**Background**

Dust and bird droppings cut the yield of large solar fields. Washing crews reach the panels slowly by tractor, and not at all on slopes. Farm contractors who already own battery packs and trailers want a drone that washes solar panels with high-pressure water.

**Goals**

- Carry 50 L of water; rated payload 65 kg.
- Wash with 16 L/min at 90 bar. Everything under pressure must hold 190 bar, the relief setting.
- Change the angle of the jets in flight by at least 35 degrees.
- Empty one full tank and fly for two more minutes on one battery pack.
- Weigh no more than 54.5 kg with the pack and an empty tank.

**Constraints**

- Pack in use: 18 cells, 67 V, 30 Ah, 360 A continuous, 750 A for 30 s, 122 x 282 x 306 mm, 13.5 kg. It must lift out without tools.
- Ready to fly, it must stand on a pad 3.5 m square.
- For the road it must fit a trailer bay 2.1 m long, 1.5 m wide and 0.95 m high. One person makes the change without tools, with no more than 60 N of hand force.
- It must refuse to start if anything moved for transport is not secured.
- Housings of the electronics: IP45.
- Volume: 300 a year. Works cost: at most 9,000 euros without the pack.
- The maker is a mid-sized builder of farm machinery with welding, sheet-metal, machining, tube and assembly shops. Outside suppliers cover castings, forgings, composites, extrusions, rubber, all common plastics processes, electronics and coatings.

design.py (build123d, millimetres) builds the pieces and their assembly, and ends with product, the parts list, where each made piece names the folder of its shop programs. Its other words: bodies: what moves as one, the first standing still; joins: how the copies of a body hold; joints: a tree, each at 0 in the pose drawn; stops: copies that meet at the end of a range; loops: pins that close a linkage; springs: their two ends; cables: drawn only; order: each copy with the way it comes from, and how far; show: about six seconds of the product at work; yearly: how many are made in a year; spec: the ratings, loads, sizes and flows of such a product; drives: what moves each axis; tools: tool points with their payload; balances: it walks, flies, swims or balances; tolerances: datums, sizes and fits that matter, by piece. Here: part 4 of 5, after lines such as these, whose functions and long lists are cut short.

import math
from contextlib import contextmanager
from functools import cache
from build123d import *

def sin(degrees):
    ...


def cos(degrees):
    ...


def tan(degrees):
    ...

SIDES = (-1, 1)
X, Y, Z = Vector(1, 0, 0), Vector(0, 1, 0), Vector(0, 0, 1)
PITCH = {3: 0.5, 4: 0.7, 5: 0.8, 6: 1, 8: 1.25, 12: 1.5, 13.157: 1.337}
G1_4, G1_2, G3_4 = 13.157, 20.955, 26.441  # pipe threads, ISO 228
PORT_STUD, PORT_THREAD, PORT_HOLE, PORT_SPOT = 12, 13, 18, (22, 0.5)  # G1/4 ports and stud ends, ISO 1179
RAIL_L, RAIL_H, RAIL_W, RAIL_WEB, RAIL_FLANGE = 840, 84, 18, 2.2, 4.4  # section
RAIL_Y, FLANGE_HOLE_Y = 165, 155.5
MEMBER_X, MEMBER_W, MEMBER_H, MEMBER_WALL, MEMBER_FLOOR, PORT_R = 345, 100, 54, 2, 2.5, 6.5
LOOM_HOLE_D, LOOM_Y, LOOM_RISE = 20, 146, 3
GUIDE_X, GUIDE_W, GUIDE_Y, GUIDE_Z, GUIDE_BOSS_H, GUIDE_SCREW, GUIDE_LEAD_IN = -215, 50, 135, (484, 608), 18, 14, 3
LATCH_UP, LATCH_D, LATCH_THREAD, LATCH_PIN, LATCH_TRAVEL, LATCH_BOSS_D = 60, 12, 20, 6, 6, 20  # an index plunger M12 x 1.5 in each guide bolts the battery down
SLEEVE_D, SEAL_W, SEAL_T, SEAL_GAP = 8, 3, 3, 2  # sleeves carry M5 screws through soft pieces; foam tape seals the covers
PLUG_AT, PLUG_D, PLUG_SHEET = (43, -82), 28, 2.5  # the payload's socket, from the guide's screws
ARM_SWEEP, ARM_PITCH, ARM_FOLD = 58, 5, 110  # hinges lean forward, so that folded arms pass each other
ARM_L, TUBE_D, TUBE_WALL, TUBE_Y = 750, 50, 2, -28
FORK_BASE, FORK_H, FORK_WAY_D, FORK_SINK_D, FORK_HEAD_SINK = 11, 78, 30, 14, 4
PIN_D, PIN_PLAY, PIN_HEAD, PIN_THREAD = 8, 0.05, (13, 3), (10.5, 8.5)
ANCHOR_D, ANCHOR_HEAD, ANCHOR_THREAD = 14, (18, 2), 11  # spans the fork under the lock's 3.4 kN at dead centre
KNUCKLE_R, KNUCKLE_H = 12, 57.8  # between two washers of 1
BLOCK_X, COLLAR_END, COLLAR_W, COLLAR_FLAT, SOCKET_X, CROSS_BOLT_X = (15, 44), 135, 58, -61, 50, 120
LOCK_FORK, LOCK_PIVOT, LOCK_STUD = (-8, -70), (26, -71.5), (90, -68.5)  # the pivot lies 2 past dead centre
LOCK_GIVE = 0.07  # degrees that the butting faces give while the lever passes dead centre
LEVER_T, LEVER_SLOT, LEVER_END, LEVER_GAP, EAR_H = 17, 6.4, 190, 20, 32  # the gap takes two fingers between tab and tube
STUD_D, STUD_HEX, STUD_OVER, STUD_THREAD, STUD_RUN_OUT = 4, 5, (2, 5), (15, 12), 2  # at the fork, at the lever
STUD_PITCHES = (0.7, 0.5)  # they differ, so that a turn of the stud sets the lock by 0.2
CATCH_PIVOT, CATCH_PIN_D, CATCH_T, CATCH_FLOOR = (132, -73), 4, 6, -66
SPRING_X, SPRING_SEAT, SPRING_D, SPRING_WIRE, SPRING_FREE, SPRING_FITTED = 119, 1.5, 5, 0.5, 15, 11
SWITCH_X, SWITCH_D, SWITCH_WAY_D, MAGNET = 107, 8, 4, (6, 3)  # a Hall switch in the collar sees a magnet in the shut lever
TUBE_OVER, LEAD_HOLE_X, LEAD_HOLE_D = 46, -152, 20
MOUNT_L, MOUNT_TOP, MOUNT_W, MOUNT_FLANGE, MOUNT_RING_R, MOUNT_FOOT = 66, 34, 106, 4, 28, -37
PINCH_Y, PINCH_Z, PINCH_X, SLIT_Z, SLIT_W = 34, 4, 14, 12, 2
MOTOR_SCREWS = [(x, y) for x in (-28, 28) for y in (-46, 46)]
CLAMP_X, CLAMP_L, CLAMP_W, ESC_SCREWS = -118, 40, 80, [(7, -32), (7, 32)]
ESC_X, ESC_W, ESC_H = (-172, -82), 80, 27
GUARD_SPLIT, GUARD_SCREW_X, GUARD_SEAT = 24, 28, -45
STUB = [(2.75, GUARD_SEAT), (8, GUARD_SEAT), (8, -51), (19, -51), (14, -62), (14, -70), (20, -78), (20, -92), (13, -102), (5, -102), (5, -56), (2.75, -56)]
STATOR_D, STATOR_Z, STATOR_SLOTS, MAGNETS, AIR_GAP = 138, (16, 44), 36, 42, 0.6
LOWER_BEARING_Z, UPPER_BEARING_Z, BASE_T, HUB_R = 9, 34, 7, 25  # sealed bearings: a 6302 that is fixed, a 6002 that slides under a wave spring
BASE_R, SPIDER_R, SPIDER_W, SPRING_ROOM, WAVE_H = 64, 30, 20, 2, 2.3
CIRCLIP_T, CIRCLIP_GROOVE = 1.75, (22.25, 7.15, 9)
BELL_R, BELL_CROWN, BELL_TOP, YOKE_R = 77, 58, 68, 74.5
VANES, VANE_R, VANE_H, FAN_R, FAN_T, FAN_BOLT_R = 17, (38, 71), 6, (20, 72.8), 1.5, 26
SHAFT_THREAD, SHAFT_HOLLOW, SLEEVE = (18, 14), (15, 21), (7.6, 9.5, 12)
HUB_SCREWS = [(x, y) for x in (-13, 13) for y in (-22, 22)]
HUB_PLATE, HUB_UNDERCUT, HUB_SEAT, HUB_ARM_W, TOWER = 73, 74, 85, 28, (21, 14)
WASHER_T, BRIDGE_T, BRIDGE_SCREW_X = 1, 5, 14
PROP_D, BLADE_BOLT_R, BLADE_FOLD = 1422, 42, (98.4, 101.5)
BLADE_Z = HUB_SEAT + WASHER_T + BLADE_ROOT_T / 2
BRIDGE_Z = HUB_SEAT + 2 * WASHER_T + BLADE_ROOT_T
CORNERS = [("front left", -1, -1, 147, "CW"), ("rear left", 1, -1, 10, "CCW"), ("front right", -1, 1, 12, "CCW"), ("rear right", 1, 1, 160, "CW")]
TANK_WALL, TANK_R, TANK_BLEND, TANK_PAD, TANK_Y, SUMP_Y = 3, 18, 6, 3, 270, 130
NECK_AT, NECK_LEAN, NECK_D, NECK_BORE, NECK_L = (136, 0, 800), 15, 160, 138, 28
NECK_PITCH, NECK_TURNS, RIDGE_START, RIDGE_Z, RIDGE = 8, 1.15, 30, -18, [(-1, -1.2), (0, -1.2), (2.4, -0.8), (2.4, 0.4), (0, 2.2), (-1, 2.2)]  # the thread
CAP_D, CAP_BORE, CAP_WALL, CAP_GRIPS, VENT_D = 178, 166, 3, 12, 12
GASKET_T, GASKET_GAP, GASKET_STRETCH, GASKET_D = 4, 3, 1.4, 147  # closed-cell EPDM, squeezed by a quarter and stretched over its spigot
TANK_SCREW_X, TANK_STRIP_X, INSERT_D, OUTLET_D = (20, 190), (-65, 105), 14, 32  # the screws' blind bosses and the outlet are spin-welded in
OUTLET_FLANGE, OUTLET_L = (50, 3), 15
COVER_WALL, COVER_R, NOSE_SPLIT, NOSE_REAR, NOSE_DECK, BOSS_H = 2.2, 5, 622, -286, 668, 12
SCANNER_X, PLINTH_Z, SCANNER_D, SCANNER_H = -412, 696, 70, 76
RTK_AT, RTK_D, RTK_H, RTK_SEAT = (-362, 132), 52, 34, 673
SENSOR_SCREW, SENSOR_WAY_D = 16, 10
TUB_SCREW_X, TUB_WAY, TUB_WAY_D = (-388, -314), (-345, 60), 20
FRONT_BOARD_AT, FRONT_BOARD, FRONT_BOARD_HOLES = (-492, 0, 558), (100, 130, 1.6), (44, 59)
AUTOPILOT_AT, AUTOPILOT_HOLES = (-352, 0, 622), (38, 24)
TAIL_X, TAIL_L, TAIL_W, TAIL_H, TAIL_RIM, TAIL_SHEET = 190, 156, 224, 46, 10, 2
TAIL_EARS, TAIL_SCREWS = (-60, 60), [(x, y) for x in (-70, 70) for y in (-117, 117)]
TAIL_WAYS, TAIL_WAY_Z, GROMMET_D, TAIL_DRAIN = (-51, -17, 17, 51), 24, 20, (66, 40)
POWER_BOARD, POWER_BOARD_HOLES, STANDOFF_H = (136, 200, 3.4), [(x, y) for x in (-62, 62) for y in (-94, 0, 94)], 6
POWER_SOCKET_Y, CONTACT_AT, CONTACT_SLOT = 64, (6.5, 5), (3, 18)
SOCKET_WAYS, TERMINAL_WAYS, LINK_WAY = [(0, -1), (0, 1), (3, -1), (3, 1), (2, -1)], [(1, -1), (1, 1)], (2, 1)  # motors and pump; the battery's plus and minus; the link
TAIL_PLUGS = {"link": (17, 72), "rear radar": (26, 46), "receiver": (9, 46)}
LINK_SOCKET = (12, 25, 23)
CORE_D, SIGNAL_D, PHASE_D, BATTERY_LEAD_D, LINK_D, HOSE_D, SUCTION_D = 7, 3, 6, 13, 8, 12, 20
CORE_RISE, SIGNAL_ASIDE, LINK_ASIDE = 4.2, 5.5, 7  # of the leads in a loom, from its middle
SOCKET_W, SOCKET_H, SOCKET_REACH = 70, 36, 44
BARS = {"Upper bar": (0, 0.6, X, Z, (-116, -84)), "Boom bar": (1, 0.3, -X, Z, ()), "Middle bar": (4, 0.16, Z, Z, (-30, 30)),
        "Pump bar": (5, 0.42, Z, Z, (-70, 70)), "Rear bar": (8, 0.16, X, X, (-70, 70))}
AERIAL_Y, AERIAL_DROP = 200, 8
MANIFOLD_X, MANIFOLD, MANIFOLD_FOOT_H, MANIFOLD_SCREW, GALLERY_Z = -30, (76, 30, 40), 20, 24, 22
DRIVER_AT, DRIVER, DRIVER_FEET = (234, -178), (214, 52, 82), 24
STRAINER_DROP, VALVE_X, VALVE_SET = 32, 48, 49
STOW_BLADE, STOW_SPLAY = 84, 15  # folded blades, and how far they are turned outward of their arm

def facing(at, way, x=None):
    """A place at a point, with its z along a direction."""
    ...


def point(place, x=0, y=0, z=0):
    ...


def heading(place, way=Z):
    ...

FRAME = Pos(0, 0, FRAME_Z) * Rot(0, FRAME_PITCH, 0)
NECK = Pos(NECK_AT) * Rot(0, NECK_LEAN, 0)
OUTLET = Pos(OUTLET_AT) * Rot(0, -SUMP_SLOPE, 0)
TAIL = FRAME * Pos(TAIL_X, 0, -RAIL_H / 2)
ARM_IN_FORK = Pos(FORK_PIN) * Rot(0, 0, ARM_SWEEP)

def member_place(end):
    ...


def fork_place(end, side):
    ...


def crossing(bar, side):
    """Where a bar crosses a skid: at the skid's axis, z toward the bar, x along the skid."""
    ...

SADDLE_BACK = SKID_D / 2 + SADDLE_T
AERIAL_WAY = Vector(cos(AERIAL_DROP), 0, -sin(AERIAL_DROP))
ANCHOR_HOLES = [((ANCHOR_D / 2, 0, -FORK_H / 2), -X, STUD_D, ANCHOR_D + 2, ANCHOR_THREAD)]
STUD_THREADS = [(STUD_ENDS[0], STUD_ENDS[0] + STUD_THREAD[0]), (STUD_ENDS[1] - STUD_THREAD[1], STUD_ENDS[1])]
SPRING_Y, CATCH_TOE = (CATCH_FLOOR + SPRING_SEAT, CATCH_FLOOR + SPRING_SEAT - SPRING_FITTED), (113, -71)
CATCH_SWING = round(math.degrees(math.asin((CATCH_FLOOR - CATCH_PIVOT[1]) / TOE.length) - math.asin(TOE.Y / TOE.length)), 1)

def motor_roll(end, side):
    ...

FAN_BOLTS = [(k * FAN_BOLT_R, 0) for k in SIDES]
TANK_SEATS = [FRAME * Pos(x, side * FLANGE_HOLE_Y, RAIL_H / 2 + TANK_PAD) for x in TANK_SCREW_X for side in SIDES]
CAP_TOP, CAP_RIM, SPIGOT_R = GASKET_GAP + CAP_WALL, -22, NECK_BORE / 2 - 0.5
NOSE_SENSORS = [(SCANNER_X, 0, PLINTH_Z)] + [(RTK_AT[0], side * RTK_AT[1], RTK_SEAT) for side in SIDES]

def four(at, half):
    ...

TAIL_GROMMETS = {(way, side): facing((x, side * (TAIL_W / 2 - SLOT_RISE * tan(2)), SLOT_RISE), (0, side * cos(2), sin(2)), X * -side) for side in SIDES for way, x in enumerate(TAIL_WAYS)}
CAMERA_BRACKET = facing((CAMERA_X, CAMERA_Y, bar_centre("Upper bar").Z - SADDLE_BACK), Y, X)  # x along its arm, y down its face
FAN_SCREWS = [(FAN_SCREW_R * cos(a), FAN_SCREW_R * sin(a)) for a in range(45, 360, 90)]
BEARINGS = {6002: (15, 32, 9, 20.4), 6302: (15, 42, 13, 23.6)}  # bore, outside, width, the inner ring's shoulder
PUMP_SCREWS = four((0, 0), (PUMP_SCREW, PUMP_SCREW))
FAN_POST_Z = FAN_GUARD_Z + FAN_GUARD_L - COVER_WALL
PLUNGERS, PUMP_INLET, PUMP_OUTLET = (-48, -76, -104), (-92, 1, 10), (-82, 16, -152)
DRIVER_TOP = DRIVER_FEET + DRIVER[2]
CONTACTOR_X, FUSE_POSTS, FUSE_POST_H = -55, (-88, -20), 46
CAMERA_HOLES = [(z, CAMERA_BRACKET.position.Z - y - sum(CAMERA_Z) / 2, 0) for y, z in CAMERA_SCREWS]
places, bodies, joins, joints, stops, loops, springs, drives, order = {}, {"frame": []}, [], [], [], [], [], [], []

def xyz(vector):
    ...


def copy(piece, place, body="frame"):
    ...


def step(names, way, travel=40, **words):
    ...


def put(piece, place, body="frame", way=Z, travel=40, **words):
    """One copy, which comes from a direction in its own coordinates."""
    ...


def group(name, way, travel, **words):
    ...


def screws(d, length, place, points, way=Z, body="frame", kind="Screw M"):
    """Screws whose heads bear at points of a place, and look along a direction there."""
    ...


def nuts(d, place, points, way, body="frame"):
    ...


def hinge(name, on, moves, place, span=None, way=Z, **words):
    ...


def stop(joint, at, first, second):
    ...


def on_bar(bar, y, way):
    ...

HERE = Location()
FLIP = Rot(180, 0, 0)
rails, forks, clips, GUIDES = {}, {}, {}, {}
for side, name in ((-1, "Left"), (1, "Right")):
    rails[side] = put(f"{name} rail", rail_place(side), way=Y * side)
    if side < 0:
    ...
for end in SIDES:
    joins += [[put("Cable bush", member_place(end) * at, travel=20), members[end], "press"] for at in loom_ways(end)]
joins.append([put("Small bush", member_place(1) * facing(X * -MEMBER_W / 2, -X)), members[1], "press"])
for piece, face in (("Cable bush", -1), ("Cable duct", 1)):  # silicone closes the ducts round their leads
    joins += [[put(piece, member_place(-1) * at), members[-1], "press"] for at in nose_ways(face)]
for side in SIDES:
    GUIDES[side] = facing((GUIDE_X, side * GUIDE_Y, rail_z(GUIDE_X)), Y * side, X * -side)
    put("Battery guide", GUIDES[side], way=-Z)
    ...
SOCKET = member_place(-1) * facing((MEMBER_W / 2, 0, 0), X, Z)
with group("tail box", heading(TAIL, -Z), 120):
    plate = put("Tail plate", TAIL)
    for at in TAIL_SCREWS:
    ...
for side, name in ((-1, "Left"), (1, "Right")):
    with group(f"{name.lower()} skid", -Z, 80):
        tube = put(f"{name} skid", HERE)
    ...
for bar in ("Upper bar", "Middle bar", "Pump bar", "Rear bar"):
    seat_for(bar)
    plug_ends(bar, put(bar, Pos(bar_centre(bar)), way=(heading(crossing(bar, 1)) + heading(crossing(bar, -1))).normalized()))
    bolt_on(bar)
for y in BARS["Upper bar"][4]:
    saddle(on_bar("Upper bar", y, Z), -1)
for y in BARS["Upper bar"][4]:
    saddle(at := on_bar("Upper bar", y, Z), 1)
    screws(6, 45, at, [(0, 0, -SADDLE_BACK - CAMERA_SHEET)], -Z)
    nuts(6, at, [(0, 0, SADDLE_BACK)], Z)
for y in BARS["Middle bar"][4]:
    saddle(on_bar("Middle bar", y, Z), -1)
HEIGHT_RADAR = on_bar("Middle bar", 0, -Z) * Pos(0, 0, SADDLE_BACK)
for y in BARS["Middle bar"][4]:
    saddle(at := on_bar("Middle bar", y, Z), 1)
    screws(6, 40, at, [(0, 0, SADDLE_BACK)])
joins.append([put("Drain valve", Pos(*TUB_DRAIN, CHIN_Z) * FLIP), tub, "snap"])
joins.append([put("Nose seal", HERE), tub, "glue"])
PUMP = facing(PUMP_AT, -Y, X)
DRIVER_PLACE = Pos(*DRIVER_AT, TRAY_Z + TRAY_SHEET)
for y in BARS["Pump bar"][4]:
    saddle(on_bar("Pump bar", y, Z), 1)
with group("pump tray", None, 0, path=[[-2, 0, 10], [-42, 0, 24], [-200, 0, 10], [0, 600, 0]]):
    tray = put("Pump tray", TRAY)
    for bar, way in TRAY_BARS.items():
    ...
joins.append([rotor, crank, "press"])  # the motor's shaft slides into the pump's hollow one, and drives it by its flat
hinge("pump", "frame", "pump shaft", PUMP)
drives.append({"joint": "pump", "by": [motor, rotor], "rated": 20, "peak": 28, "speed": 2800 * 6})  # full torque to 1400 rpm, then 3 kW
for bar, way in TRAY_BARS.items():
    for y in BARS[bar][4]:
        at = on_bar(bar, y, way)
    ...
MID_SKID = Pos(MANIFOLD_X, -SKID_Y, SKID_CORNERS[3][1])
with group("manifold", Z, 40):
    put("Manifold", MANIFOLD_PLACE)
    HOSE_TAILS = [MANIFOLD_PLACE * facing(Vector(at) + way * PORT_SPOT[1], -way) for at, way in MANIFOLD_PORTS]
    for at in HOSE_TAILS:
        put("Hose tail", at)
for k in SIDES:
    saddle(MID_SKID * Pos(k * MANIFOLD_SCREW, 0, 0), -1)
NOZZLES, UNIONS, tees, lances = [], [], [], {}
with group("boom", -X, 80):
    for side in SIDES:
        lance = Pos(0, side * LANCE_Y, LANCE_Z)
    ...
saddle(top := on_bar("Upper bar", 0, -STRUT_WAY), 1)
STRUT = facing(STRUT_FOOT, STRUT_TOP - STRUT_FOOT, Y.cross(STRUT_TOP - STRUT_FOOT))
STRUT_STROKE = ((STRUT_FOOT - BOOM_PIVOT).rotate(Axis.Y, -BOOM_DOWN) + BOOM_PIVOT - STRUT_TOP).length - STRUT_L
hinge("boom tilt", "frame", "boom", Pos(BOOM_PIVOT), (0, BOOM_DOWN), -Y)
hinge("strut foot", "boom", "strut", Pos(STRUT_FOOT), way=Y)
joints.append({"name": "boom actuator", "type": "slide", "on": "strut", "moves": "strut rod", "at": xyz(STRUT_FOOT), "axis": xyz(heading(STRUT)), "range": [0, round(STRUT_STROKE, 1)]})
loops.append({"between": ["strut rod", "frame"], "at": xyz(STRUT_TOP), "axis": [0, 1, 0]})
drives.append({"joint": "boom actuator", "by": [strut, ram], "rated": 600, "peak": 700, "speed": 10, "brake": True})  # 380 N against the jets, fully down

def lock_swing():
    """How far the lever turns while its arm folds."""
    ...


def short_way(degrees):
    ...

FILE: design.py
# Arms, motors and propellers
ARMS, PODS, SPIN, STOWED = {}, {}, {}, {}
for corner, end, side, azimuth, sense in CORNERS:
    SPIN[corner] = azimuth - math.degrees(math.atan2(side * sin(ARM_SWEEP), end * cos(ARM_SWEEP)))  # the blades, from the arm

for corner, end, side, azimuth, sense in CORNERS:
    arm, lock, catch, link, rotor = [f"{corner} {name}" for name in ("arm", "lever", "catch", "stud", "rotor")]
    up = end * side  # fork and root are turned over on two corners
    upright = Rot(90 - 90 * up, 0, 0)
    hinged = ARMS[corner] = fork_place(end, side) * ARM_IN_FORK
    pod = PODS[corner] = hinged * Pos(ARM_L, TUBE_Y, 0) * upright * Rot(motor_roll(end, side), 0, 0)
    base = pod * Pos(0, 0, MOUNT_TOP)
    spun = base * Rot(0, 0, SPIN[corner])
    with group(arm, heading(hinged, X), 120):
        root = put("Arm root", hinged, arm)
        joins.append([put("Hinge bush", hinged * facing((BLOCK_X[0], TUBE_Y, 0), -X), arm), root, "press"])
        axis = hinged * Pos(0, TUBE_Y, 0) * upright
        tube = put(f"{corner.capitalize()} tube", axis, arm, X, 110)
        joins += [[tube, root, "glue"], [put("Arm switch", hinged * facing((SWITCH_X, TUBE_Y - TUBE_D / 2, 0), -Y), arm), root, "glue"]]
        screws(5, 65, axis, [(CROSS_BOLT_X, 0, COLLAR_W / 2)], body=arm)
        nuts(5, axis, [(CROSS_BOLT_X, 0, -COLLAR_W / 2)], -Z, arm)
        joins.append([put("Controller clamp", pod * Pos(CLAMP_X, 0, 0), arm, X, 200), tube, "clamp"])
        screws(5, 20, pod, [(CLAMP_X - 6, PINCH_Y, PINCH_Z)], -Z, arm)
        joins.append([put("Cable bush", pod * Pos(LEAD_HOLE_X, 0, TUBE_D / 2), arm), tube, "press"])
        put("Motor controller", pod, arm)
        screws(4, 14, pod, [(CLAMP_X + x, y, MOUNT_TOP + 8) for x, y in ESC_SCREWS], body=arm)
        joins.append([put("Motor mount", pod, arm, X, 110), tube, "clamp"])
        screws(5, 70, pod, [(0, 0, MOUNT_FOOT)], -Z, arm)
        screws(5, 20, pod, [(k * PINCH_X, PINCH_Y, PINCH_Z) for k in SIDES], -Z, arm)
        with group(f"{corner} motor", heading(base), 40):
            housing = put("Motor base", base, arm)
            put("Wave spring", base * Pos(0, 0, UPPER_BEARING_Z + BEARINGS[6002][2] + SPRING_ROOM / 2), arm, -Z, 60)
            seats = []
            for name, z in (("Upper", UPPER_BEARING_Z), ("Lower", LOWER_BEARING_Z)):
                at = base * Pos(0, 0, z)
                step([outer := copy(f"{name} bearing outer", at, arm), inner := copy(f"{name} bearing inner", at, rotor)], heading(base, -Z), 60)
                seats.append(inner)
                if name == "Upper":
                    put("Bearing sleeve", base * Pos(0, 0, UPPER_BEARING_Z - SLEEVE[2]), rotor, -Z, 50)
            joins += [[outer, housing, "press"], [put("Circlip", base * Pos(0, 0, LOWER_BEARING_Z - CIRCLIP_T), arm, -Z, 20), housing, "snap"]]
            stator = put("Stator", base, arm, travel=50)
            joins.append([stator, housing, "glue"])
            with group(f"{corner} bell", heading(base), 60):
                bell = put("Motor bell", spun, rotor)
                put("Motor fan", spun * Pos(0, 0, BELL_CROWN) * FLIP, rotor, travel=60)
                screws(3, 8, spun, [(*at, BELL_CROWN - FAN_T) for at in FAN_BOLTS], -Z, rotor)
                magnets = put("Magnet ring", spun, rotor, -Z, 50)
                shaft = put("Motor shaft", spun, rotor, travel=70)
            joins += [[magnets, bell, "glue"], [shaft, bell, "press"]] + [[inner, shaft, "press"] for inner in seats]
            put("Wide washer M6", base * Pos(0, 0, LOWER_BEARING_Z) * FLIP, rotor)
            screws(6, 12, base, [(0, 0, LOWER_BEARING_Z - 1.6)], -Z, rotor)
        screws(5, 10, pod, [(x, y, MOUNT_TOP - MOUNT_FLANGE) for x, y in MOTOR_SCREWS], -Z, arm)
        put("Pod guard", pod, arm, -Z, 110)
        for k in SIDES:
            put("Guard sleeve", pod * Pos(k * GUARD_SCREW_X, 0, GUARD_SEAT), arm, -Z)
            if k > 0 and end > 0:
                put("Nozzle stub", pod * Pos(GUARD_SCREW_X, 0, 0), arm, -Z)
                screws(5, 30, pod, [(GUARD_SCREW_X, 0, STUB[-1][1])], -Z, arm)
            else:
                put("Wide washer M5", pod * Pos(k * GUARD_SCREW_X, 0, GUARD_SEAT) * FLIP, arm)
                screws(5, 20, pod, [(k * GUARD_SCREW_X, 0, GUARD_SEAT - 1)], -Z, arm)
    for k in SIDES:
        put("Hinge washer", hinged * Pos(0, 0, k * (KNUCKLE_H + 1) / 2 - 0.5), way=Vector(-1, 1, 0).normalized())
    put("Hinge pin", hinged * upright * Pos(0, 0, FORK_H / 2), travel=100)
    put("Wide washer M5", hinged * upright * Pos(0, 0, -FORK_H / 2 - 0.1) * FLIP)
    screws(5, 8, hinged * upright, [(0, 0, -FORK_H / 2 - 1.1)], -Z)

    stud_way = (Vector(LOCK_STUD) - Vector(LOCK_FORK)).normalized()
    anchor = hinged * facing(LOCK_FORK, Z * up, stud_way)
    put("Anchor pin", anchor * Pos(0, 0, FORK_H / 2), link, travel=100)
    stud = hinged * facing(LOCK_FORK, stud_way)
    with group(link, heading(stud), 60):
        put("Lock stud", stud, link)
        put("Stud nut", stud * Pos(0, 0, (ANCHOR_D - PIN_PLAY) / 2), link, -Z, 20)
    with group(lock, heading(hinged, X), 130):
        handle = put("Lock lever", hinged, lock)
        put("Stud pin", hinged * facing(LOCK_STUD, Z, stud_way), link)
        joins.append([put("Arm magnet", hinged * facing((SWITCH_X, COLLAR_FLAT, 0), -Y), lock, -Z), handle, "glue"])
        spring = put("Catch spring", hinged * facing((SPRING_X, SPRING_Y[0], 0), -Y), lock)
        hook = put("Lock catch", hinged, catch, -Y)
        joins.append([put("Catch pin", hinged * Pos(*CATCH_PIVOT, -LEVER_T / 2 + 0.5), lock), handle, "press"])
    springs.append({"copy": spring, **{key: [body, xyz(point(hinged, SPRING_X, y))] for key, body, y in zip(("from", "to"), (lock, catch), SPRING_Y)}})
    for k in SIDES:
        joins.append([put("Lever pin", hinged * facing((*LOCK_PIVOT, k * (EAR_H / 2 - 12)), Z * k), arm), root, "press"])

    # the propeller is folded, and turned clear of the tank, before its arm folds; the neighbour's is turned aside
    other = next(c for c in CORNERS if c[2] == side and c[1] != end)
    STOWED[corner] = {rotor: short_way(90 + up * STOW_SPLAY - SPIN[corner]), f"{corner} blade 1": STOW_BLADE, f"{corner} blade 2": -STOW_BLADE}
    first = {**STOWED[corner], catch: CATCH_SWING, f"{other[0]} rotor": short_way(90 - other[1] * -side * 30 - other[3])}
    hinge(f"{corner} fold", "frame", arm, hinged, (-LOCK_GIVE, ARM_FOLD), after=first)
    hinge(f"{corner} lock", arm, lock, hinged * Pos(LOCK_PIVOT), (0, lock_swing()), -Z, after=first)
    hinge(catch, lock, catch, hinged * Pos(CATCH_PIVOT), (0, CATCH_SWING), -Z)
    hinge(f"{corner} stud", lock, link, hinged * Pos(LOCK_STUD))
    loops.append({"between": [link, "frame"], "at": xyz(anchor.position), "axis": xyz(heading(hinged))})
    stop(f"{corner} fold", 0, root, forks[end, side])
    stop(f"{corner} fold", ARM_FOLD, tube, clips[end, side])
    stop(f"{corner} lock", 0, handle, root)
    stop(catch, 0, hook, handle)
    stop(catch, CATCH_SWING, hook, handle)

    hub = put("Blade hub", spun, rotor)
    screws(5, 14, spun, [(x, y, HUB_PLATE) for x, y in HUB_SCREWS], body=rotor)
    for k in (1, 2):
        bolt = spun * Rot(0, 0, 180 * (k - 1)) * Pos(BLADE_BOLT_R, 0, 0)
        put("Blade bush", bolt * Pos(0, 0, HUB_SEAT), rotor)
        washer = put("Blade washer", bolt * Pos(0, 0, HUB_SEAT), rotor)
        seat = bolt * Pos(0, 0, BLADE_Z)
        with group(f"{corner} blade {k}", heading(seat), 40):
            tang = put("Blade tang", seat * FLIP if sense == "CW" else seat, f"{corner} blade {k}")
            blade = put(f"Blade {sense}", seat, f"{corner} blade {k}")
        joins.append([blade, tang, "overmould"])
        put("Blade washer", bolt * Pos(0, 0, BRIDGE_Z - WASHER_T), rotor)
        back, ahead = BLADE_FOLD if sense == "CCW" else BLADE_FOLD[::-1]
        hinge(f"{corner} blade {k}", rotor, f"{corner} blade {k}", bolt, (-back, ahead), holds_by=[washer, blade])
        stop(f"{corner} blade {k}", -back, blade, hub)
        stop(f"{corner} blade {k}", ahead, blade, hub)
    put("Blade bridge", spun * Pos(0, 0, BRIDGE_Z), rotor)
    screws(5, 14, spun, [(k * BRIDGE_SCREW_X, 0, BRIDGE_Z + BRIDGE_T) for k in SIDES], body=rotor)
    screws(8, 30, spun, [(k * BLADE_BOLT_R, 0, BRIDGE_Z + BRIDGE_T) for k in SIDES], body=rotor)
    hinge(rotor, arm, rotor, base)
    drives.append({"joint": rotor, "by": [stator, magnets], "rated": 24, "peak": 48, "speed": 2550 * 6})

# The tail box is shut once the arms' looms are plugged in
LID = TAIL * Pos(0, 0, SEAL_GAP)
RECEIVER = LID * Pos(0, 0, TAIL_H - COVER_WALL) * FLIP
with group("tail cover", heading(TAIL), 100):
    cover = put("Tail cover", LID)
    joins.append([put("Receiver", RECEIVER, travel=60), cover, "glue"])
    for way, at in TAIL_GROMMETS.items():  # pinched in their slots
        joins.append([put("Grommet" if way in SOCKET_WAYS else "Link grommet" if way == LINK_WAY else "Battery grommet", LID * at, way=-Y), cover, "clamp"])
screws(3, 6, LID, [(*at, COVER_WALL) for at in TAIL_SCREWS])

# Tank
VALVE = OUTLET * facing((VALVE_X, 0, -STRAINER_DROP), -Y, -X)
SUCTION_TAIL = VALVE * facing((-27.5, 0, 0), -X)
for side in SIDES:
    joins += [[put("Tank strip", FRAME * Pos(x, side * FLANGE_HOLE_Y, RAIL_H / 2)), rails[side], "glue"] for x in TANK_STRIP_X]
with group("tank", Z, 480):
    tank = put("Tank", HERE)
    joins += [[put("Tank insert", seat, way=-Z), tank, "weld"] for seat in TANK_SEATS]
    joins.append([put("Outlet boss", OUTLET, way=-Z), tank, "weld"])
    with group("strainer and valve", heading(OUTLET, -Z), 40):  # PTFE tape seals their G1/2 threads
        put("Strainer", OUTLET)
        step([valve := copy("Valve body", VALVE), lever := copy("Valve lever", VALVE * Rot(0, 0, VALVE_SET), "valve lever")], heading(OUTLET, X))
        put("Suction tail", SUCTION_TAIL)
for side in SIDES:
    seats = [FRAME * Pos(x, side * FLANGE_HOLE_Y, RAIL_H / 2 - RAIL_FLANGE) * FLIP for x in TANK_SCREW_X]
    step([copy("Screw M5x16", at) for at in seats], None, path=[xyz(heading(FRAME, -Z) * (RAIL_H + 22)), [0, side * 400, 0]])
hinge("tank valve", "frame", "valve lever", VALVE, (-VALVE_SET, 90 - VALVE_SET), holds_by=[valve, lever])
with group("filler cap", heading(NECK), 32, lead=NECK_PITCH, at=xyz(NECK_AT)):
    cap = put("Filler cap", NECK, "cap")
    joins.append([put("Cap gasket", NECK * Pos(0, 0, GASKET_GAP - GASKET_T), "cap", -Z), cap, "press"])
    joins.append([put("Cap vent", NECK * Pos(0, 0, CAP_TOP), "cap"), cap, "snap"])
joints.append({"name": "filler cap", "type": "screw", "on": "frame", "moves": "cap", "at": xyz(NECK_AT), "axis": xyz(heading(NECK)), "pitch": NECK_PITCH,
               "range": [0, 720], "comes_out": True})

# Battery; the plungers rest drawn back while it is changed
put("Battery", Pos(GUIDE_X, 0, 0), travel=330)
LATCHES = {"left latch": -1, "right latch": 1}
for name, side in LATCHES.items():
    at = GUIDES[side] * Pos(0, LATCH_UP, LATCH_THREAD)
    step([copy("Latch body", at), copy("Latch pin", at, name)], Y * side)
    joints.append({"name": name, "type": "slide", "on": "frame", "moves": name, "at": xyz(at.position), "axis": [0, side, 0], "range": [0, LATCH_TRAVEL]})


# ---------------------------------------------------------------- Cables and hoses
#
# 67 V; 280 A in a loaded washing hover, 360 A continuous, 690 A for 30 s at full thrust (each controller is set to draw 160 A at most).
# Battery (own main switch, fuse and cell protection) - battery socket - two leads of 50 mm2 - studs M8 and M10 of the power board.
#   From its sockets: each motor controller (two cores of 16 mm2 and a CAN lead; three phase leads on to the stator),
#   and the pump (two cores - 80 A fuse - contactor - pump driver - three phase leads).
#   A loom is drawn from the tail box out through member, hinge and tube, and its bullet contacts then go into the controller.
# The link to the front board has two feeds, each with its own fuse: one for the flight controller alone, one for all else.
# 12 V, 1 A, made on the power board: four arm switches, receiver, the contactor's coil and, fused, the rear radar.
# Made on the front board, each behind a fuse: 12 V for scanner and height radar; 12 V for camera and payload socket; 24 V for the boom's actuator.
# The flight controller feeds both RTK antennas. One CAN bus runs to the four motors only, a second to pump, sensors and payload.
# The link also carries the camera's video pair to the receiver, and the receiver's serial pair to the flight controller.
# The pump's driver holds 3 kW, so that it slows as the pressure rises, and stops when its current falls on an empty tank.
# A lead of several thin cores is drawn as one
# Stop: the handset's switch, or a lock lever that is not shut before take-off, disarms the motor controllers and drops the pump's contactor.

LANE_Y, LANE_Z = 154, 29  # in the rails' channels, above and below the battery guides
BYPASS = [(TANK_SCREW_X[0] + x, y) for x, y in ((75, LANE_Y), (25, 141), (-25, 141), (-75, LANE_Y))]  # inboard of the way to the tank's front screws
BLACK_LEAD, RED_LEAD = "black rubber", "#c0281e plastic"
LOOM = [(CORE_D, RED_LEAD, CORE_RISE, 0), (CORE_D, BLACK_LEAD, -CORE_RISE, 0), (SIGNAL_D, BLACK_LEAD, 0, SIGNAL_ASIDE)]
FRONT_PLUGS = {"link": (34, 39), "flight controller": (34, 10), "scanner": (34, -15), "camera": (34, -38), "height radar": (-6, 52), "payload": (-6, -52), "actuator": (-36, 36)}
TUBE_WAVE = [(x, TUBE_Y + y) for x, y in ((40, 0), (CROSS_BOLT_X, 13), (240, 0))]  # past the cross bolt
SERVICE_LOOP = [(68, LOOM_Y), (22, LOOM_Y), (22, 84), (-22, 84), (-22, 128), (0, 150)]  # in the cross member; it pays out the 40 mm that a folded arm takes
cables = []


def on(place, *corners):
    return [point(place, *corner) for corner in corners]


def rounded(corners, radius):
    """Points and directions along straights and bends; a corner may be (body, point)."""
    owners = [c[0] if isinstance(c, tuple) and len(c) == 2 else "frame" for c in corners]
    points = [Vector(c[1] if isinstance(c, tuple) and len(c) == 2 else c) for c in corners]
    legs = [b - a for a, b in zip(points, points[1:])]
    wanted = [0] + [radius * tan(a.get_angle(b) / 2) for a, b in zip(legs, legs[1:])] + [0]
    room = [min(1, 0.98 * leg.length / (a + b + 1e-9)) for leg, a, b in zip(legs, wanted, wanted[1:])]
    way = [(owners[0], points[0], legs[0].normalized())]
    for k in range(1, len(legs)):
        for leg, side in ((legs[k - 1], -1), (legs[k], 1)):
            at = points[k] + leg.normalized() * side * wanted[k] * min(room[k - 1], room[k])
            way += [(owners[k], at, leg.normalized())] * ((at - way[-1][1]).length > 2)
    return way[:len(way) - ((points[-1] - way[-1][1]).length < 2)] + [(owners[-1], points[-1], legs[-1].normalized())]


def bundle(cores, corners, radius, up=Z):
    """Cores (diameter, finish, offset up, offset aside) that run side by side."""
    way, ups = rounded(corners, radius), []
    for (_, _, before), (_, _, along) in zip(way[:1] + way, way):
        axis = before.cross(along)
        up = up.rotate(Axis((0, 0, 0), axis), before.get_angle(along)) if axis.length > 1e-6 else up
        ups.append(up := (up - along * up.dot(along)).normalized())
    for d, finish, rise, aside in cores:
        cables.append({"d": d, "finish": finish, "through": [[body, xyz(at + up * rise + along.cross(up) * aside), xyz(along)] for (body, at, along), up in zip(way, ups)]})


def lead(d, corners, radius=0, finish=BLACK_LEAD):
    bundle([(d, finish, 0, 0)], corners, radius or 4 * d, Vector(1, 2, 3))


def from_tail(way, side, start=POWER_SOCKET_Y + 19, aside=0):
    """Out of a socket of the power board and straight through its grommet."""
    return on(TAIL, *[(TAIL_WAYS[way] + aside, side * y, TAIL_WAY_Z) for y in (start, TAIL_W / 2 + 2)])


def into_nose(plug, side, aside=(0, 0)):
    """Up through the front member and the tub, over its step, and down to a plug of the front board."""
    x, y = TUB_WAY[0] + aside[0], side * TUB_WAY[1] + aside[1]
    end = Vector(FRONT_BOARD_AT) + Vector(*FRONT_PLUGS[plug], FRONT_BOARD[2])
    return [(x, y, 500), (x, y, 640 + aside[0]), (-400, y, 640 + aside[0]), (end.X, end.Y, 632), end]


def under_rail(side, x):
    return on(FRAME, (x, side * 153, -52), (-300, side * 153, -52))


WAY_Z = TAIL_WAY_Z - RAIL_H / 2  # of the grommets, along the rails
for corner, end, side, azimuth, sense in CORNERS:
    arm, way = f"{corner} arm", 0 if end < 0 else 3
    member, fork, pod = member_place(end), fork_place(end, side), PODS[corner]
    body = from_tail(way, side) + on(FRAME, (TAIL_X + TAIL_WAYS[way], side * (LANE_Y - 8), WAY_Z))
    if end < 0:
        body += on(FRAME, *[(x, side * min(y, LANE_Y - 8 * (x > 0)), z) for (x, y), z in zip(BYPASS, (-2, 12, 24, LANE_Z))], (-250, side * (LANE_Y + 1), LANE_Z))
    body += on(member, *[(-end * x, side * y, -end * LOOM_RISE * (x > 0)) for x, y in SERVICE_LOOP]) + [point(fork, 0, 30)]
    wave = [(arm, at) for at in on(ARMS[corner], *TUBE_WAVE)]
    bundle(LOOM, body + wave + [(arm, at) for at in on(pod, (LEAD_HOLE_X, 0, -6), (LEAD_HOLE_X, 0, MOUNT_TOP))], 3.2 * CORE_D, heading(TAIL))
    bundle([(SIGNAL_D, BLACK_LEAD, 0, -SIGNAL_ASIDE)], body + wave[:1] + [(arm, point(ARMS[corner], 70, TUBE_Y))], 3.2 * CORE_D, heading(TAIL))
    cables[-1]["through"] += [[arm, xyz(point(ARMS[corner], SWITCH_X, TUBE_Y - TUBE_D / 2 + y)), xyz(heading(ARMS[corner], -Y))] for y in (4, 0)]  # to the lock's switch
    for y in (-PHASE_D - 0.2, 0, PHASE_D + 0.2):
        lead(PHASE_D, [(arm, at) for at in on(pod, (ESC_X[1], y, MOUNT_TOP + 5), (-66, y, MOUNT_TOP + 4.5), (-51, y, MOUNT_TOP + STATOR_Z[0] - 5))])

for side, finish in ((-1, RED_LEAD), (1, BLACK_LEAD)):
    socket = point(SOCKET, -12, -side * SOCKET_W / 2, 12)
    channel = on(FRAME, (TAIL_X + TAIL_WAYS[1], side * (LANE_Y + 2), WAY_Z), (125, side * (LANE_Y + 2), -LANE_Z), *[(x, side * min(y, LANE_Y - 1), -LANE_Z) for x, y in BYPASS],
                 (-230, side * (LANE_Y - 1), -LANE_Z))
    lead(BATTERY_LEAD_D, from_tail(1, side) + channel + [(socket.X - 5.5, side * LANE_Y, socket.Z - 24), (socket.X - 4, side * 70, socket.Z), socket], 3.2 * BATTERY_LEAD_D, finish)
    stud, x = point(on_bar("Pump bar", side * AERIAL_Y, AERIAL_WAY), 0, 0, -22), TAIL_WAYS[2] + (SIGNAL_ASIDE if side < 0 else -LINK_ASIDE)
    inside = on(TAIL, (x, side * 130, TAIL_WAY_Z), (x, side * 96, TAIL_WAY_Z), (x, side * 88, TAIL_H - 6), (12, side * 15, TAIL_H - 6))
    lead(SIGNAL_D, [stud, stud - AERIAL_WAY * 22, (104, side * 190, 360), point(TAIL, x, side * 130, -24), *inside])
    rtk = Vector(RTK_AT[0], side * RTK_AT[1], RTK_SEAT)
    lead(SIGNAL_D, [rtk, rtk - Z * 24, Vector(AUTOPILOT_AT) + (20, side * 80, 8), Vector(AUTOPILOT_AT) + (20, side * 29, 12)])

# link, sensors and actuator
x, plugs = TAIL_WAYS[2], {name: point(BOARD, *at, POWER_BOARD[2] + 10) for name, at in TAIL_PLUGS.items()}
channel = on(FRAME, (TAIL_X + x, 142, WAY_Z), (TAIL_X - 30, 140, 8), (100, 136, 16), (45, 135.5, -6), (-5, 135.5, -6), (-130, 149, -8), (-180, 158, -18.3), (-250, 158, -18.3))
lead(LINK_D, from_tail(*LINK_WAY, TAIL_PLUGS["link"][1] + LINK_SOCKET[1] / 2) + channel + [(-310, 160, 526), (-314, 112, 508)] + into_nose("link", 1, (2.5, 2.2)), 3.2 * LINK_D)
lead(SIGNAL_D, [plugs["rear radar"], point(TAIL, x + 13, 70, TAIL_WAY_Z), *from_tail(*LINK_WAY, 96, LINK_ASIDE),
                *on(TAIL, (x + LINK_ASIDE, 128, TAIL_WAY_Z), (x + 12, 128, 48), (92, 124, 48)), *on(member_place(1), (-66, 0, 0), (MEMBER_W / 2, 0, 0))])
lead(4, [point(RECEIVER, 0, -15, 6), point(TAIL, 4, 44, TAIL_H - 6), plugs["receiver"]])
board = {name: Vector(FRONT_BOARD_AT) + Vector(*at, FRONT_BOARD[2]) for name, at in FRONT_PLUGS.items()}
lead(5, [Vector(AUTOPILOT_AT) + (-31, 10, 14), (board["flight controller"].X, 10, AUTOPILOT_AT[2] + 14), board["flight controller"]])
lead(5, [NOSE_SENSORS[0], (SCANNER_X, 0, 655), (board["scanner"].X, board["scanner"].Y, 635), board["scanner"]])
lead(4, [point(CAMERA_BRACKET, 0, 36), point(CAMERA_BRACKET, 34, 36), (-470, -56, 258), (-452, -52, 340)] + into_nose("camera", -1, (4, 0)))
lead(4, [point(HEIGHT_RADAR, 45, 0, 9), point(HEIGHT_RADAR, 72, 0, 9), (-186, 76, 150), (-142, 100, 300), (-142, 120, 440), *under_rail(1, -160), (-326, 96, 484)] + into_nose("height radar", 1, (-4, 3)))
lead(4, [point(PAYLOAD_SOCKET, -PLUG_D / 2, 0, -12), *under_rail(-1, -215), (-326, -96, 484)] + into_nose("payload", -1, (-4, 0)))
lead(6, [("strut", point(STRUT, 0, 17, 34)), ("strut", point(STRUT, 0, 60, 34)), (-500, 62, 146), (-375, 62, 165), (-312, 62, 285), (-306, 62, 420)] + into_nose("actuator", 1, (-1.5, -4)), 90)

# pump
top, fuse = DRIVER_PLACE * Pos(0, 0, DRIVER_TOP), FUSE_POST_H + 15
down = from_tail(2, -1) + on(TAIL, (x, -138, TAIL_WAY_Z), (x, -138, -26)) + [(150, DRIVER_AT[1], 378), (100, DRIVER_AT[1], 340)]
bundle(LOOM[:1], down + on(top, (-136, 0, fuse), (-100, 0, fuse)), 3.6 * CORE_D, heading(TAIL))
bundle(LOOM[1:2], down + [(72, DRIVER_AT[1], 200), *on(DRIVER_PLACE, (-146, 0, 46), (-DRIVER[0] / 2, 0, 46))], 3.6 * CORE_D, heading(TAIL))
bundle(LOOM[2:], down + on(top, (-128, -12, 30), (-100, -12, 14), (CONTACTOR_X - 23, -10, 14)), 3.6 * CORE_D, heading(TAIL))
lead(SIGNAL_D, on(top, (CONTACTOR_X + 23, -11, 14), (-8, -16, 16), (-8, -16, 0)))
lead(CORE_D, on(top, (4, 0, fuse), (30, 0, fuse), (30, 12, 14), (CONTACTOR_X + 23, 12, 24)), 3.2 * CORE_D, RED_LEAD)
lead(CORE_D, on(top, (CONTACTOR_X - 23, 12, 24), (-150, 12, 24), (-150, 12, -24), (-DRIVER[0] / 2, 12, -24)), 3.2 * CORE_D, RED_LEAD)
phases = [(5, BLACK_LEAD, 0, aside) for aside in (-5.2, 0, 5.2)]
bundle(phases, [*on(DRIVER_PLACE, (-DRIVER[0] / 2, -6, 64), (-150, -6, 64)), (84, -70, 236), point(PUMP, -120, -30, 50), point(PUMP, -64, -30, 50)], 30)
lead(4, [*on(DRIVER_PLACE, (80, -DRIVER[1] / 2, 96), (78, -38, 96), (10, -34, 52), (-60, -34, 14)), point(crossing("Pump bar", -1), 0, 0, 3 * SADDLE_BACK + 6)], 30, "#7fae4a plastic")  # earth strap

# water
lead(SUCTION_D, [point(SUCTION_TAIL, 0, 0, 66), point(SUCTION_TAIL, 0, 0, 84), point(PUMP, PUMP_INLET[0] - 14, *PUMP_INLET[1:])])
outlet, (inlet, forward, inward) = point(PUMP, PUMP_OUTLET[0], -38, PUMP_OUTLET[2] + 8), [point(at, 0, 0, 26) for at in HOSE_TAILS]
lead(HOSE_D, [outlet, outlet - Z * 100, (70, 40, 140), (24, -140, 256), inlet + Z * 66, inlet], 45)
for union, start in zip(UNIONS, ([forward, forward - X * 30, (-190, -176, 160), (-250, -150, 70)], [inward, inward + Y * 60, (-130, -100, 62), (-290, 40, 44)])):
    lead(HOSE_D, start + [("boom", point(union, 0, 0, 100)), ("boom", point(union, 0, 0, 34))], 70)

# the cap's tether, and the tail of a tie at the manifold
lead(2.5, [("cap", point(NECK, -CAP_D / 2, 0, -14)), (6, 0, 820), (-24, 0, 808), (-20, 0, 772), (24, 0, 757)], 20)
lead(3, on(MID_SKID, (30, -MANIFOLD[1] / 2 - 1.5, 40), (30, -17, 0), (26, -16, -88)), finish="white plastic")


# ---------------------------------------------------------------- Pieces

AL_6061, AL_7075, AL_5052, ACETAL, STAINLESS = "aluminium 6061-T6", "aluminium 7075-T6", "aluminium 5052-H32", "acetal (POM)", "stainless steel 303"
TUBE_STEEL, PIN_STEEL = "stainless steel 304", "alloy steel 42CrMo4"  # the second is bought quenched and tempered, to 900 MPa of yield
BLACK = "black anodised"


def made(folder, material, finish, **words):
    return {"folder": folder, "material": material, "finish": finish, **words}


def bought(name, material=None, finish=None, grams=None, **words):
    return {"bought": name, **({"material": material, "finish": finish, "grams": grams} if material else {}), **words}


def fastener(name):
    return {"bought": name, "material": "stainless steel", "finish": "stainless steel"}


def thread(d, pitch, start, end, male=False):
    return {"male": male, "d": d, "pitch": pitch, "from": xyz(start), "to": xyz(end)}


def tapped(d, mouths, way, length):
    return [thread(d, PITCH[d], at, Vector(at) + way * length) for at in mouths]


def spin(degrees):
    return {f"{corner} rotor": degrees if sense == "CCW" else -degrees for corner, end, side, azimuth, sense in CORNERS}


STRUT_STROKE_SHOWN = round(STRUT_STROKE - 0.5)
pieces = {
    "Left rail": made("left_rail", AL_6061, BLACK),
    "Right rail": made("right_rail", AL_6061, BLACK),
    "Front member": made("front_member", AL_6061, BLACK),
    "Rear member": made("rear_member", AL_6061, BLACK),
    "Battery guide": made("battery_guide", ACETAL, "black plastic"),
    "Clip bracket": made("clip_bracket", AL_5052, BLACK),
    "Arm clip": made("arm_clip", "TPU", "black rubber"),
    "Plug plate": made("plug_plate", AL_5052, BLACK),
    "Hinge fork": made("hinge_fork", AL_6061, BLACK),
    "Arm root": made("arm_root", AL_7075, BLACK),
    "Lock lever": made("lock_lever", AL_7075, BLACK),
    "Lock catch": made("lock_catch", AL_6061, BLACK),
    "Catch spring": made("catch_spring", TUBE_STEEL, "stainless steel"),
    "Blade hub": made("blade_hub", AL_7075, BLACK),
    "Anchor pin": made("anchor_pin", PIN_STEEL, "nickel", threads=tapped(STUD_D, [ANCHOR_HOLES[0][0]], -X, ANCHOR_THREAD)),
    "Hinge pin": made("hinge_pin", PIN_STEEL, "nickel"),
    "Stud pin": made("stud_pin", PIN_STEEL, "nickel", threads=[thread(STUD_D, STUD_PITCHES[1], X * -PIN_D / 2, X * PIN_D / 2)]),
    "Lock stud": made("lock_stud", PIN_STEEL, "nickel", threads=[thread(STUD_D, pitch, Z * start, Z * end, True) for pitch, (start, end) in zip(STUD_PITCHES, STUD_THREADS)]),
    "Motor shaft": made("motor_shaft", PIN_STEEL, "nickel"),
    "Bearing sleeve": made("bearing_sleeve", STAINLESS, "stainless steel"),
    "Blade bush": made("blade_bush", STAINLESS, "stainless steel"),
    "Motor mount": made("motor_mount", AL_6061, BLACK),
    "Controller clamp": made("controller_clamp", AL_6061, BLACK),
    "Motor base": made("motor_base", AL_6061, BLACK),
    "Motor bell": made("motor_bell", AL_6061, BLACK),
    "Motor fan": made("motor_fan", "PA6-GF30", "black plastic"),
    "Blade bridge": made("blade_bridge", AL_6061, BLACK),
    "Blade tang": made("blade_tang", AL_7075, "aluminium"),
    "Blade CW": made("blade_cw", "PPS-GF40", "#3a3d42 plastic"),
    "Blade CCW": made("blade_ccw", "PPS-GF40", "#3a3d42 plastic"),
    "Pod guard": made("pod_guard", "foam", "#232323 plastic"),
    "Nozzle stub": made("nozzle_stub", ACETAL, "black plastic"),
    "Tank": made("tank", "HDPE", "#e4e4e2 plastic"),
    "Filler cap": made("filler_cap", "PP", "#2b2c2e plastic"),
    "Cap gasket": made("cap_gasket", "foam", "black rubber"),
    "Nose cover": made("nose_cover", "ASA", "#666c75 plastic"),
    "Nose tub": made("nose_tub", "ASA", "#565b63 plastic"),
    "Tail cover": made("tail_cover", "ASA", "black plastic"),
    "Tail plate": made("tail_plate", AL_5052, BLACK),
    "Power board": made("power_board", "FR4", "black plastic"),
    "Front board": made("front_board", "FR4", "green plastic"),
    "Left skid": made("left_skid", AL_6061, BLACK),
    "Right skid": made("right_skid", AL_6061, BLACK),
    "Front leg mount": made("front_leg_mount", AL_6061, BLACK),
    "Rear leg mount": made("rear_leg_mount", AL_6061, BLACK),
    "Tube saddle": made("tube_saddle", AL_6061, BLACK),
    "Cross saddle": made("cross_saddle", AL_6061, BLACK),

    "Manifold foot": made("manifold_foot", AL_6061, BLACK),
    "Upper bar": made("upper_bar", AL_6061, BLACK),
    "Boom bar": made("boom_bar", AL_6061, BLACK),
    "Middle bar": made("middle_bar", AL_6061, BLACK),
    "Pump bar": made("pump_bar", AL_6061, BLACK),
    "Rear bar": made("rear_bar", AL_6061, BLACK),
    "Pivot block": made("pivot_block", AL_6061, BLACK),
    "Boom spacer": made("boom_spacer", AL_6061, BLACK),
    "Inner rung": made("inner_rung", AL_6061, "aluminium"),
    "Boom tee": made("boom_tee", AL_6061, "aluminium"),
    "Strut clevis": made("strut_clevis", AL_6061, "aluminium"),
    "Camera bracket": made("camera_bracket", AL_5052, BLACK),
    "Lance": made("lance", TUBE_STEEL, "stainless steel"),
    "Nozzle socket": made("nozzle_socket", TUBE_STEEL, "stainless steel"),
    "Outer rung": made("outer_rung", TUBE_STEEL, "stainless steel"),
    "Manifold": made("manifold", AL_6061, "blue anodised"),
    "Pump tray": made("pump_tray", AL_5052, BLACK),
    "Pump plate": made("pump_plate", AL_5052, BLACK),
    "Fan guard": made("fan_guard", "ASA", "#6b6b6d plastic"),
    "Front left tube": bought("roll-wrapped carbon fibre tube 50 x 46, cut to length and drilled for the front left arm", "carbon fibre", "#1d1e20 plastic", 345),
    "Rear left tube": bought("roll-wrapped carbon fibre tube 50 x 46, cut to length and drilled for the rear left arm", "carbon fibre", "#1d1e20 plastic", 345),
    "Front right tube": bought("roll-wrapped carbon fibre tube 50 x 46, cut to length and drilled for the front right arm", "carbon fibre", "#1d1e20 plastic", 345),
    "Rear right tube": bought("roll-wrapped carbon fibre tube 50 x 46, cut to length and drilled for the rear right arm", "carbon fibre", "#1d1e20 plastic", 345),
    "Stator": bought("frameless outrunner motor 138 x 28, 36 slots, 42 magnets, 45 rpm/V, 67 V, 24 N m and 5.3 kW continuous with a fan, 48 N m and 9.5 kW peak", "copper and electrical steel", "copper", 1150),
    "Magnet ring": bought("frameless outrunner motor 138 x 28, 36 slots, 42 magnets, 45 rpm/V, 67 V, 24 N m and 5.3 kW continuous with a fan, 48 N m and 9.5 kW peak", "steel and neodymium", "nickel", 460),
    "Motor controller": bought("potted brushless motor controller 18S, 250 A, CAN, with sockets for bullet contacts", "aluminium", "black paint", 380),
    "Upper bearing outer": bought("sealed ball bearing 6002-2RS, 15 x 32 x 9", "bearing steel", "bright steel", 20),
    "Upper bearing inner": bought("sealed ball bearing 6002-2RS, 15 x 32 x 9", "bearing steel", "bright steel", 10),
    "Lower bearing outer": bought("sealed ball bearing 6302-2RS, 15 x 42 x 13", "bearing steel", "bright steel", 58),
    "Lower bearing inner": bought("sealed ball bearing 6302-2RS, 15 x 42 x 13", "bearing steel", "bright steel", 24),
    "Circlip": bought("bore circlip DIN 472 42 x 1.75, groove 44.5 x 1.85", "spring steel", "blackened spring steel", 5.4),
    "Wave spring": bought("wave spring for a ball bearing 32, 24.8 x 31.6 x 0.4, 3.7 free, 90 N at 2 high", "spring steel", "bright steel", 0.9, flexible=True),
    "Wide washer M6": bought("large washer ISO7093 M6, 18 x 1.6", "stainless steel", "stainless steel", 2.8),
    "Wide washer M5": bought("large washer ISO7093 M5, 15 x 1", "stainless steel", "stainless steel", 1.2),
    "Blade washer": bought("PTFE thrust washer, bore 14.2, 28 across", "PTFE", "black plastic", 1.2),
    "Hinge washer": bought("acetal thrust washer 8.2 x 22 x 1", "acetal (POM)", "white plastic", 0.5),
    "Lever pin": bought("hardened stainless dowel ISO 8734, 6 m6 x 12", "hardened stainless steel 420", "stainless steel", 2.6),
    "Fork dowel": bought("hardened stainless dowel ISO 8734, 6 m6 x 14", "hardened stainless steel 420", "stainless steel", 3.1),
    "Catch pin": bought("hardened stainless dowel ISO 8734, 4 m6 x 16", "hardened stainless steel 420", "stainless steel", 1.6),
    "Arm magnet": bought("MAGNET 6x3"),
    "Arm switch": bought("potted Hall switch 8 x 7.5, 4 to 24 V, open collector, on within 2 mm of a magnet 6 x 3", "plastic", "black plastic", 1),
    "Battery": bought("plug-in lithium polymer battery 18S 67 V 30 Ah, 12 C continuous, 25 C for 30 s, with protection, thermistor, main switch and fuse", "aluminium and cells", "#505050 paint", 13500),
    "Latch body": bought("index plunger M12x1.5, pin 6, travel 6, with rest position", "stainless steel", "stainless steel", 16, threads=[thread(LATCH_D, PITCH[LATCH_D], (0, 0, -1), (0, 0, -LATCH_THREAD), True)]),
    "Latch pin": bought("index plunger M12x1.5, pin 6, travel 6, with rest position", "stainless steel pin with a PA6 knob", "black plastic", 16),
    "Battery socket": bought("blade socket for a plug-in battery, 100 V, 400 A continuous, 800 A for 30 s, with CAN contacts", "copper and nylon", "black plastic", 170),
    "Power socket": bought("keyed two-pole board socket with its plug, 100 V, 180 A continuous, with five signal pins and snap-in contacts", "copper and nylon", "#e8741c plastic", 26),
    "Link socket": bought("keyed and latching board header, 14 poles, pitch 3, 250 V 5 A, with its plug and angled hood", "copper and nylon", "black plastic", 9),
    "Plus terminal": bought("solder-in board terminal 400 A continuous, 800 A for 30 s, stud M8, with lug 50 mm2 and flange nut", "copper", "copper", 70),
    "Minus terminal": bought("solder-in board terminal 400 A continuous, 800 A for 30 s, stud M10, with lug 50 mm2 and flange nut", "copper", "copper", 78),
    "Heat pad": bought("self-adhesive silicone gap pad 80 x 50 x 4.5, 3 W/m K", "silicone", "grey rubber", 45),
    "Payload socket": bought("sealed circular panel socket M28 with its cap, 12 poles", "nylon", "#c8602a plastic", 30, threads=[thread(PLUG_D, 1.5, (0, 0, 0), (0, 0, -16), True)]),
    "Socket nut": bought("panel nut M28 x 1.5", "nylon", "black plastic", 3, threads=[thread(PLUG_D, 1.5, (0, 0, 0), (0, 0, 5))]),
    "Flight controller": bought("flight controller 12 to 80 V, on silicone dampers, with RTK receiver", "aluminium", "dark grey paint", 130),
    "Receiver": bought("radio and video receiver 12 V, self-adhesive", "aluminium", "black paint", 30),
    "Scanner": bought("obstacle scanner 360 deg, 1 to 30 m, 12 V 6 W", "plastic", "#1c1c24 plastic", 230, threads=tapped(3, [(k * SENSOR_SCREW, 0, 0) for k in SIDES], Z, 8)),
    "RTK antenna": bought("satellite antenna for RTK, 5 V", "plastic", "black plastic", 35, threads=tapped(3, [(k * SENSOR_SCREW, 0, 0) for k in SIDES], Z, 8)),
    "Rear radar": bought("obstacle radar 1 to 30 m, 12 V 2 W", "plastic", "black plastic", 80),
    "Height radar": bought("height radar 12 V 2 W", "plastic", "black plastic", 85, threads=tapped(6, [(y, 0, 0) for y in BARS["Middle bar"][4]], Z, 12)),
    "Camera": bought("pilot camera 1920 x 1080 with two lamps, 12 V 6 W", "plastic", "black plastic", 140, threads=tapped(3, CAMERA_HOLES, Z, 8)),
    "Aerial": bought("whip aerial 2.4 GHz with M6 stud", "steel", "stainless steel", 18, threads=[thread(6, 1, (0, 0, -20), (0, 0, -35), True)]),
    "Grommet": bought("split slide-in sealing grommet with cord grip, slot 20, for leads of 2 x 7 and 2 x 3", "rubber EPDM", "black rubber", 4),
    "Battery grommet": bought("split slide-in sealing grommet with cord grip, slot 20, for a lead of 13", "rubber EPDM", "black rubber", 4),
    "Link grommet": bought("split slide-in sealing grommet with cord grip, slot 20, for leads of 8 and 2 x 3", "rubber EPDM", "black rubber", 4),
    "Drain valve": bought("push-in duckbill drain valve with a retaining bead, hole 6", "silicone", "black rubber", 0.4),
    "Sensor seal": bought("ORING 42x2"),
    "Sealing washer": bought("sealing washer 3.5 x 8 x 1", "nylon", "black plastic", 0.1),
    "Nose seal": bought("self-adhesive closed-cell foam tape 3 x 3, laid round the rim", "foam", "black rubber", 2),
    "Tail seal": bought("self-adhesive closed-cell foam tape 3 x 3, laid under the wall", "foam", "black rubber", 2),
    "Tank strip": bought("self-adhesive rubber strip 16 x 3, 130 long", "rubber EPDM", "black rubber", 7),
    "Guard sleeve": bought("distance sleeve 8 x 8, bore 5.3", "aluminium", "aluminium", 0.6),
    "Clip sleeve": bought("distance sleeve 8 x 20, bore 5.3", "aluminium", "aluminium", 1.5),
    "Lock washer": bought("serrated lock washer DIN 6798 A, 6.4 x 11 x 0.7", "stainless steel", "stainless steel", 0.3),
    "Cable bush": bought("push-in rubber grommet, hole 20, cable 15", "rubber EPDM", "black rubber", 2),
    "Hinge bush": bought("push-in rubber edge sleeve, hole 30, cable 24", "rubber EPDM", "black rubber", 4),
    "Cable duct": bought("rubber sleeve grommet, hole 20, cable 15, 31 long", "rubber EPDM", "black rubber", 7),
    "Lead clip": bought("self-adhesive cable clip, cable 13", "nylon", "black plastic", 1),
    "Small bush": bought("push-in rubber grommet, hole 7, cable 3", "rubber EPDM", "black rubber", 0.3),
    "Stud nut": bought("ISO4035 M4"),
    "Cover standoff": bought("STANDOFF M3x4"),
    "Tray nut": bought("CLINCH M6"),
    "Standoff": bought("STANDOFF M3x6"),
    "Tank insert": bought("spin-weld tank boss, flange 30, with a blind brass insert M5", "HDPE", "#e4e4e2 plastic", 7, threads=[thread(5, 0.8, (0, 0, -TANK_PAD), (0, 0, 10))]),
    "Outlet boss": bought("spin-weld tank outlet G3/4, male, flange 50", "HDPE", "#e4e4e2 plastic", 10, threads=[thread(G3_4, 1.814, (0, 0, -4), (0, 0, -OUTLET_L), True)]),
    "Cap vent": bought("push-in tank vent valve with a retaining bead, hole 12", "rubber EPDM", "black rubber", 4),
    "Strainer": bought("tank strainer, 80 mesh, G3/4 swivel nut with gasket, G1/2 outlet", "PP", "black plastic", 160, threads=[thread(G3_4, 1.814, (0, 0, -4), (0, 0, -OUTLET_L)), thread(G1_2, 1.814, (VALVE_X - 27.5, 0, -STRAINER_DROP), (VALVE_X - 15.5, 0, -STRAINER_DROP), True)]),
    "Valve body": bought("plastic ball valve G1/2, female, long lever, DN 15", "PP", "black plastic", 45, threads=[thread(G1_2, 1.814, (k * 27.5, 0, 0), (k * 14.5, 0, 0)) for k in SIDES]),
    "Valve lever": bought("plastic ball valve G1/2, female, long lever, DN 15", "PP", "#d8281e plastic", 20),
    "Suction tail": bought("quick hose coupling G1/2, hose 16", "acetal (POM)", "#d8281e plastic", 25, threads=[thread(G1_2, 1.814, (0, 0, 0), (0, 0, -12), True)]),
    "Hose tail": bought("crimped hose tail G1/4 with a captive seal ring, DN6, 250 bar", "stainless steel", "stainless steel", 28, threads=[thread(G1_4, 1.337, (0, 0, 0), (0, 0, -PORT_STUD), True)]),
    "Lance union": bought("compression union for tube 12 with a crimped hose tail DN6, 250 bar", "stainless steel", "stainless steel", 50),
    "Nozzle": bought("flat jet nozzle 25 deg, bore 1.2, on a 1/4 inch quick coupler G1/4 with a captive seal ring, 250 bar", "stainless steel", "#8e2a1e plastic", 30, threads=[thread(G1_4, 1.337, (0, 0, 0), (0, 0, -PORT_STUD), True)]),
    "Pivot bush": bought("plastic sleeve bearing 25 x 28 x 24", "acetal (POM)", "grey plastic", 4),
    "Tube plug": bought("rubber plug for tube 25 x 1.2", "rubber EPDM", "black rubber", 3),
    "Boom actuator": bought("in-line linear actuator 24 V 1 A, 600 N, 10 mm/s, self-locking, with end switches", "aluminium", "aluminium", 360),
    "Actuator rod": bought("in-line linear actuator 24 V 1 A, 600 N, 10 mm/s, self-locking, with end switches", "aluminium", "chrome", 80),
    "Pump motor": bought("fan-cooled brushless motor 67 V, 20 N m to 1400 rpm, 3000 W from there to 2800 rpm", "aluminium and copper", "dark grey paint", 2500, threads=tapped(6, [(*at, 0) for at in PUMP_SCREWS], Z, 13) + tapped(4, [(*at, FAN_POST_Z) for at in FAN_SCREWS], -Z, 12)),
    "Pump rotor": bought("fan-cooled brushless motor 67 V, 20 N m to 1400 rpm, 3000 W from there to 2800 rpm", "steel, magnets and aluminium", "black paint", 1100),
    "Pump": bought("three-plunger pump, 16 L/min at 90 bar or 7.5 L/min at 190 bar, with a hard-anodised aluminium head, unloader and hollow shaft 19", "aluminium and brass", "aluminium", 2500),
    "Pump crank": bought("three-plunger pump, 16 L/min at 90 bar or 7.5 L/min at 190 bar, with a hard-anodised aluminium head, unloader and hollow shaft 19", "steel", "bright steel", 430),
    "Pump driver": bought("sealed brushless motor controller 67 V 80 A, CAN, with a power limit", "aluminium", "#b9bcc0 paint", 620, threads=tapped(5, [(*at, 0) for at in four((0, 0), (DRIVER[0] / 2 - 12, 14))], Z, 12) + tapped(4, [(x, 0, DRIVER_TOP) for x in FUSE_POSTS], -Z, 12) + tapped(3, [(CONTACTOR_X, k * 20, DRIVER_TOP) for k in SIDES], -Z, 10)),
    "Contactor": bought("sealed contactor 100 V 100 A, coil 12 V", "plastic", "black plastic", 110),
    "Fuse holder": bought("covered bolt-down fuse holder with fuse 80 V 80 A", "plastic", "#d9d6d0 plastic", 60),
    "Fuse post": bought("nylon spacer 16 x 46, bore 4.5", "PA6", "#d9d6d0 plastic", 9),
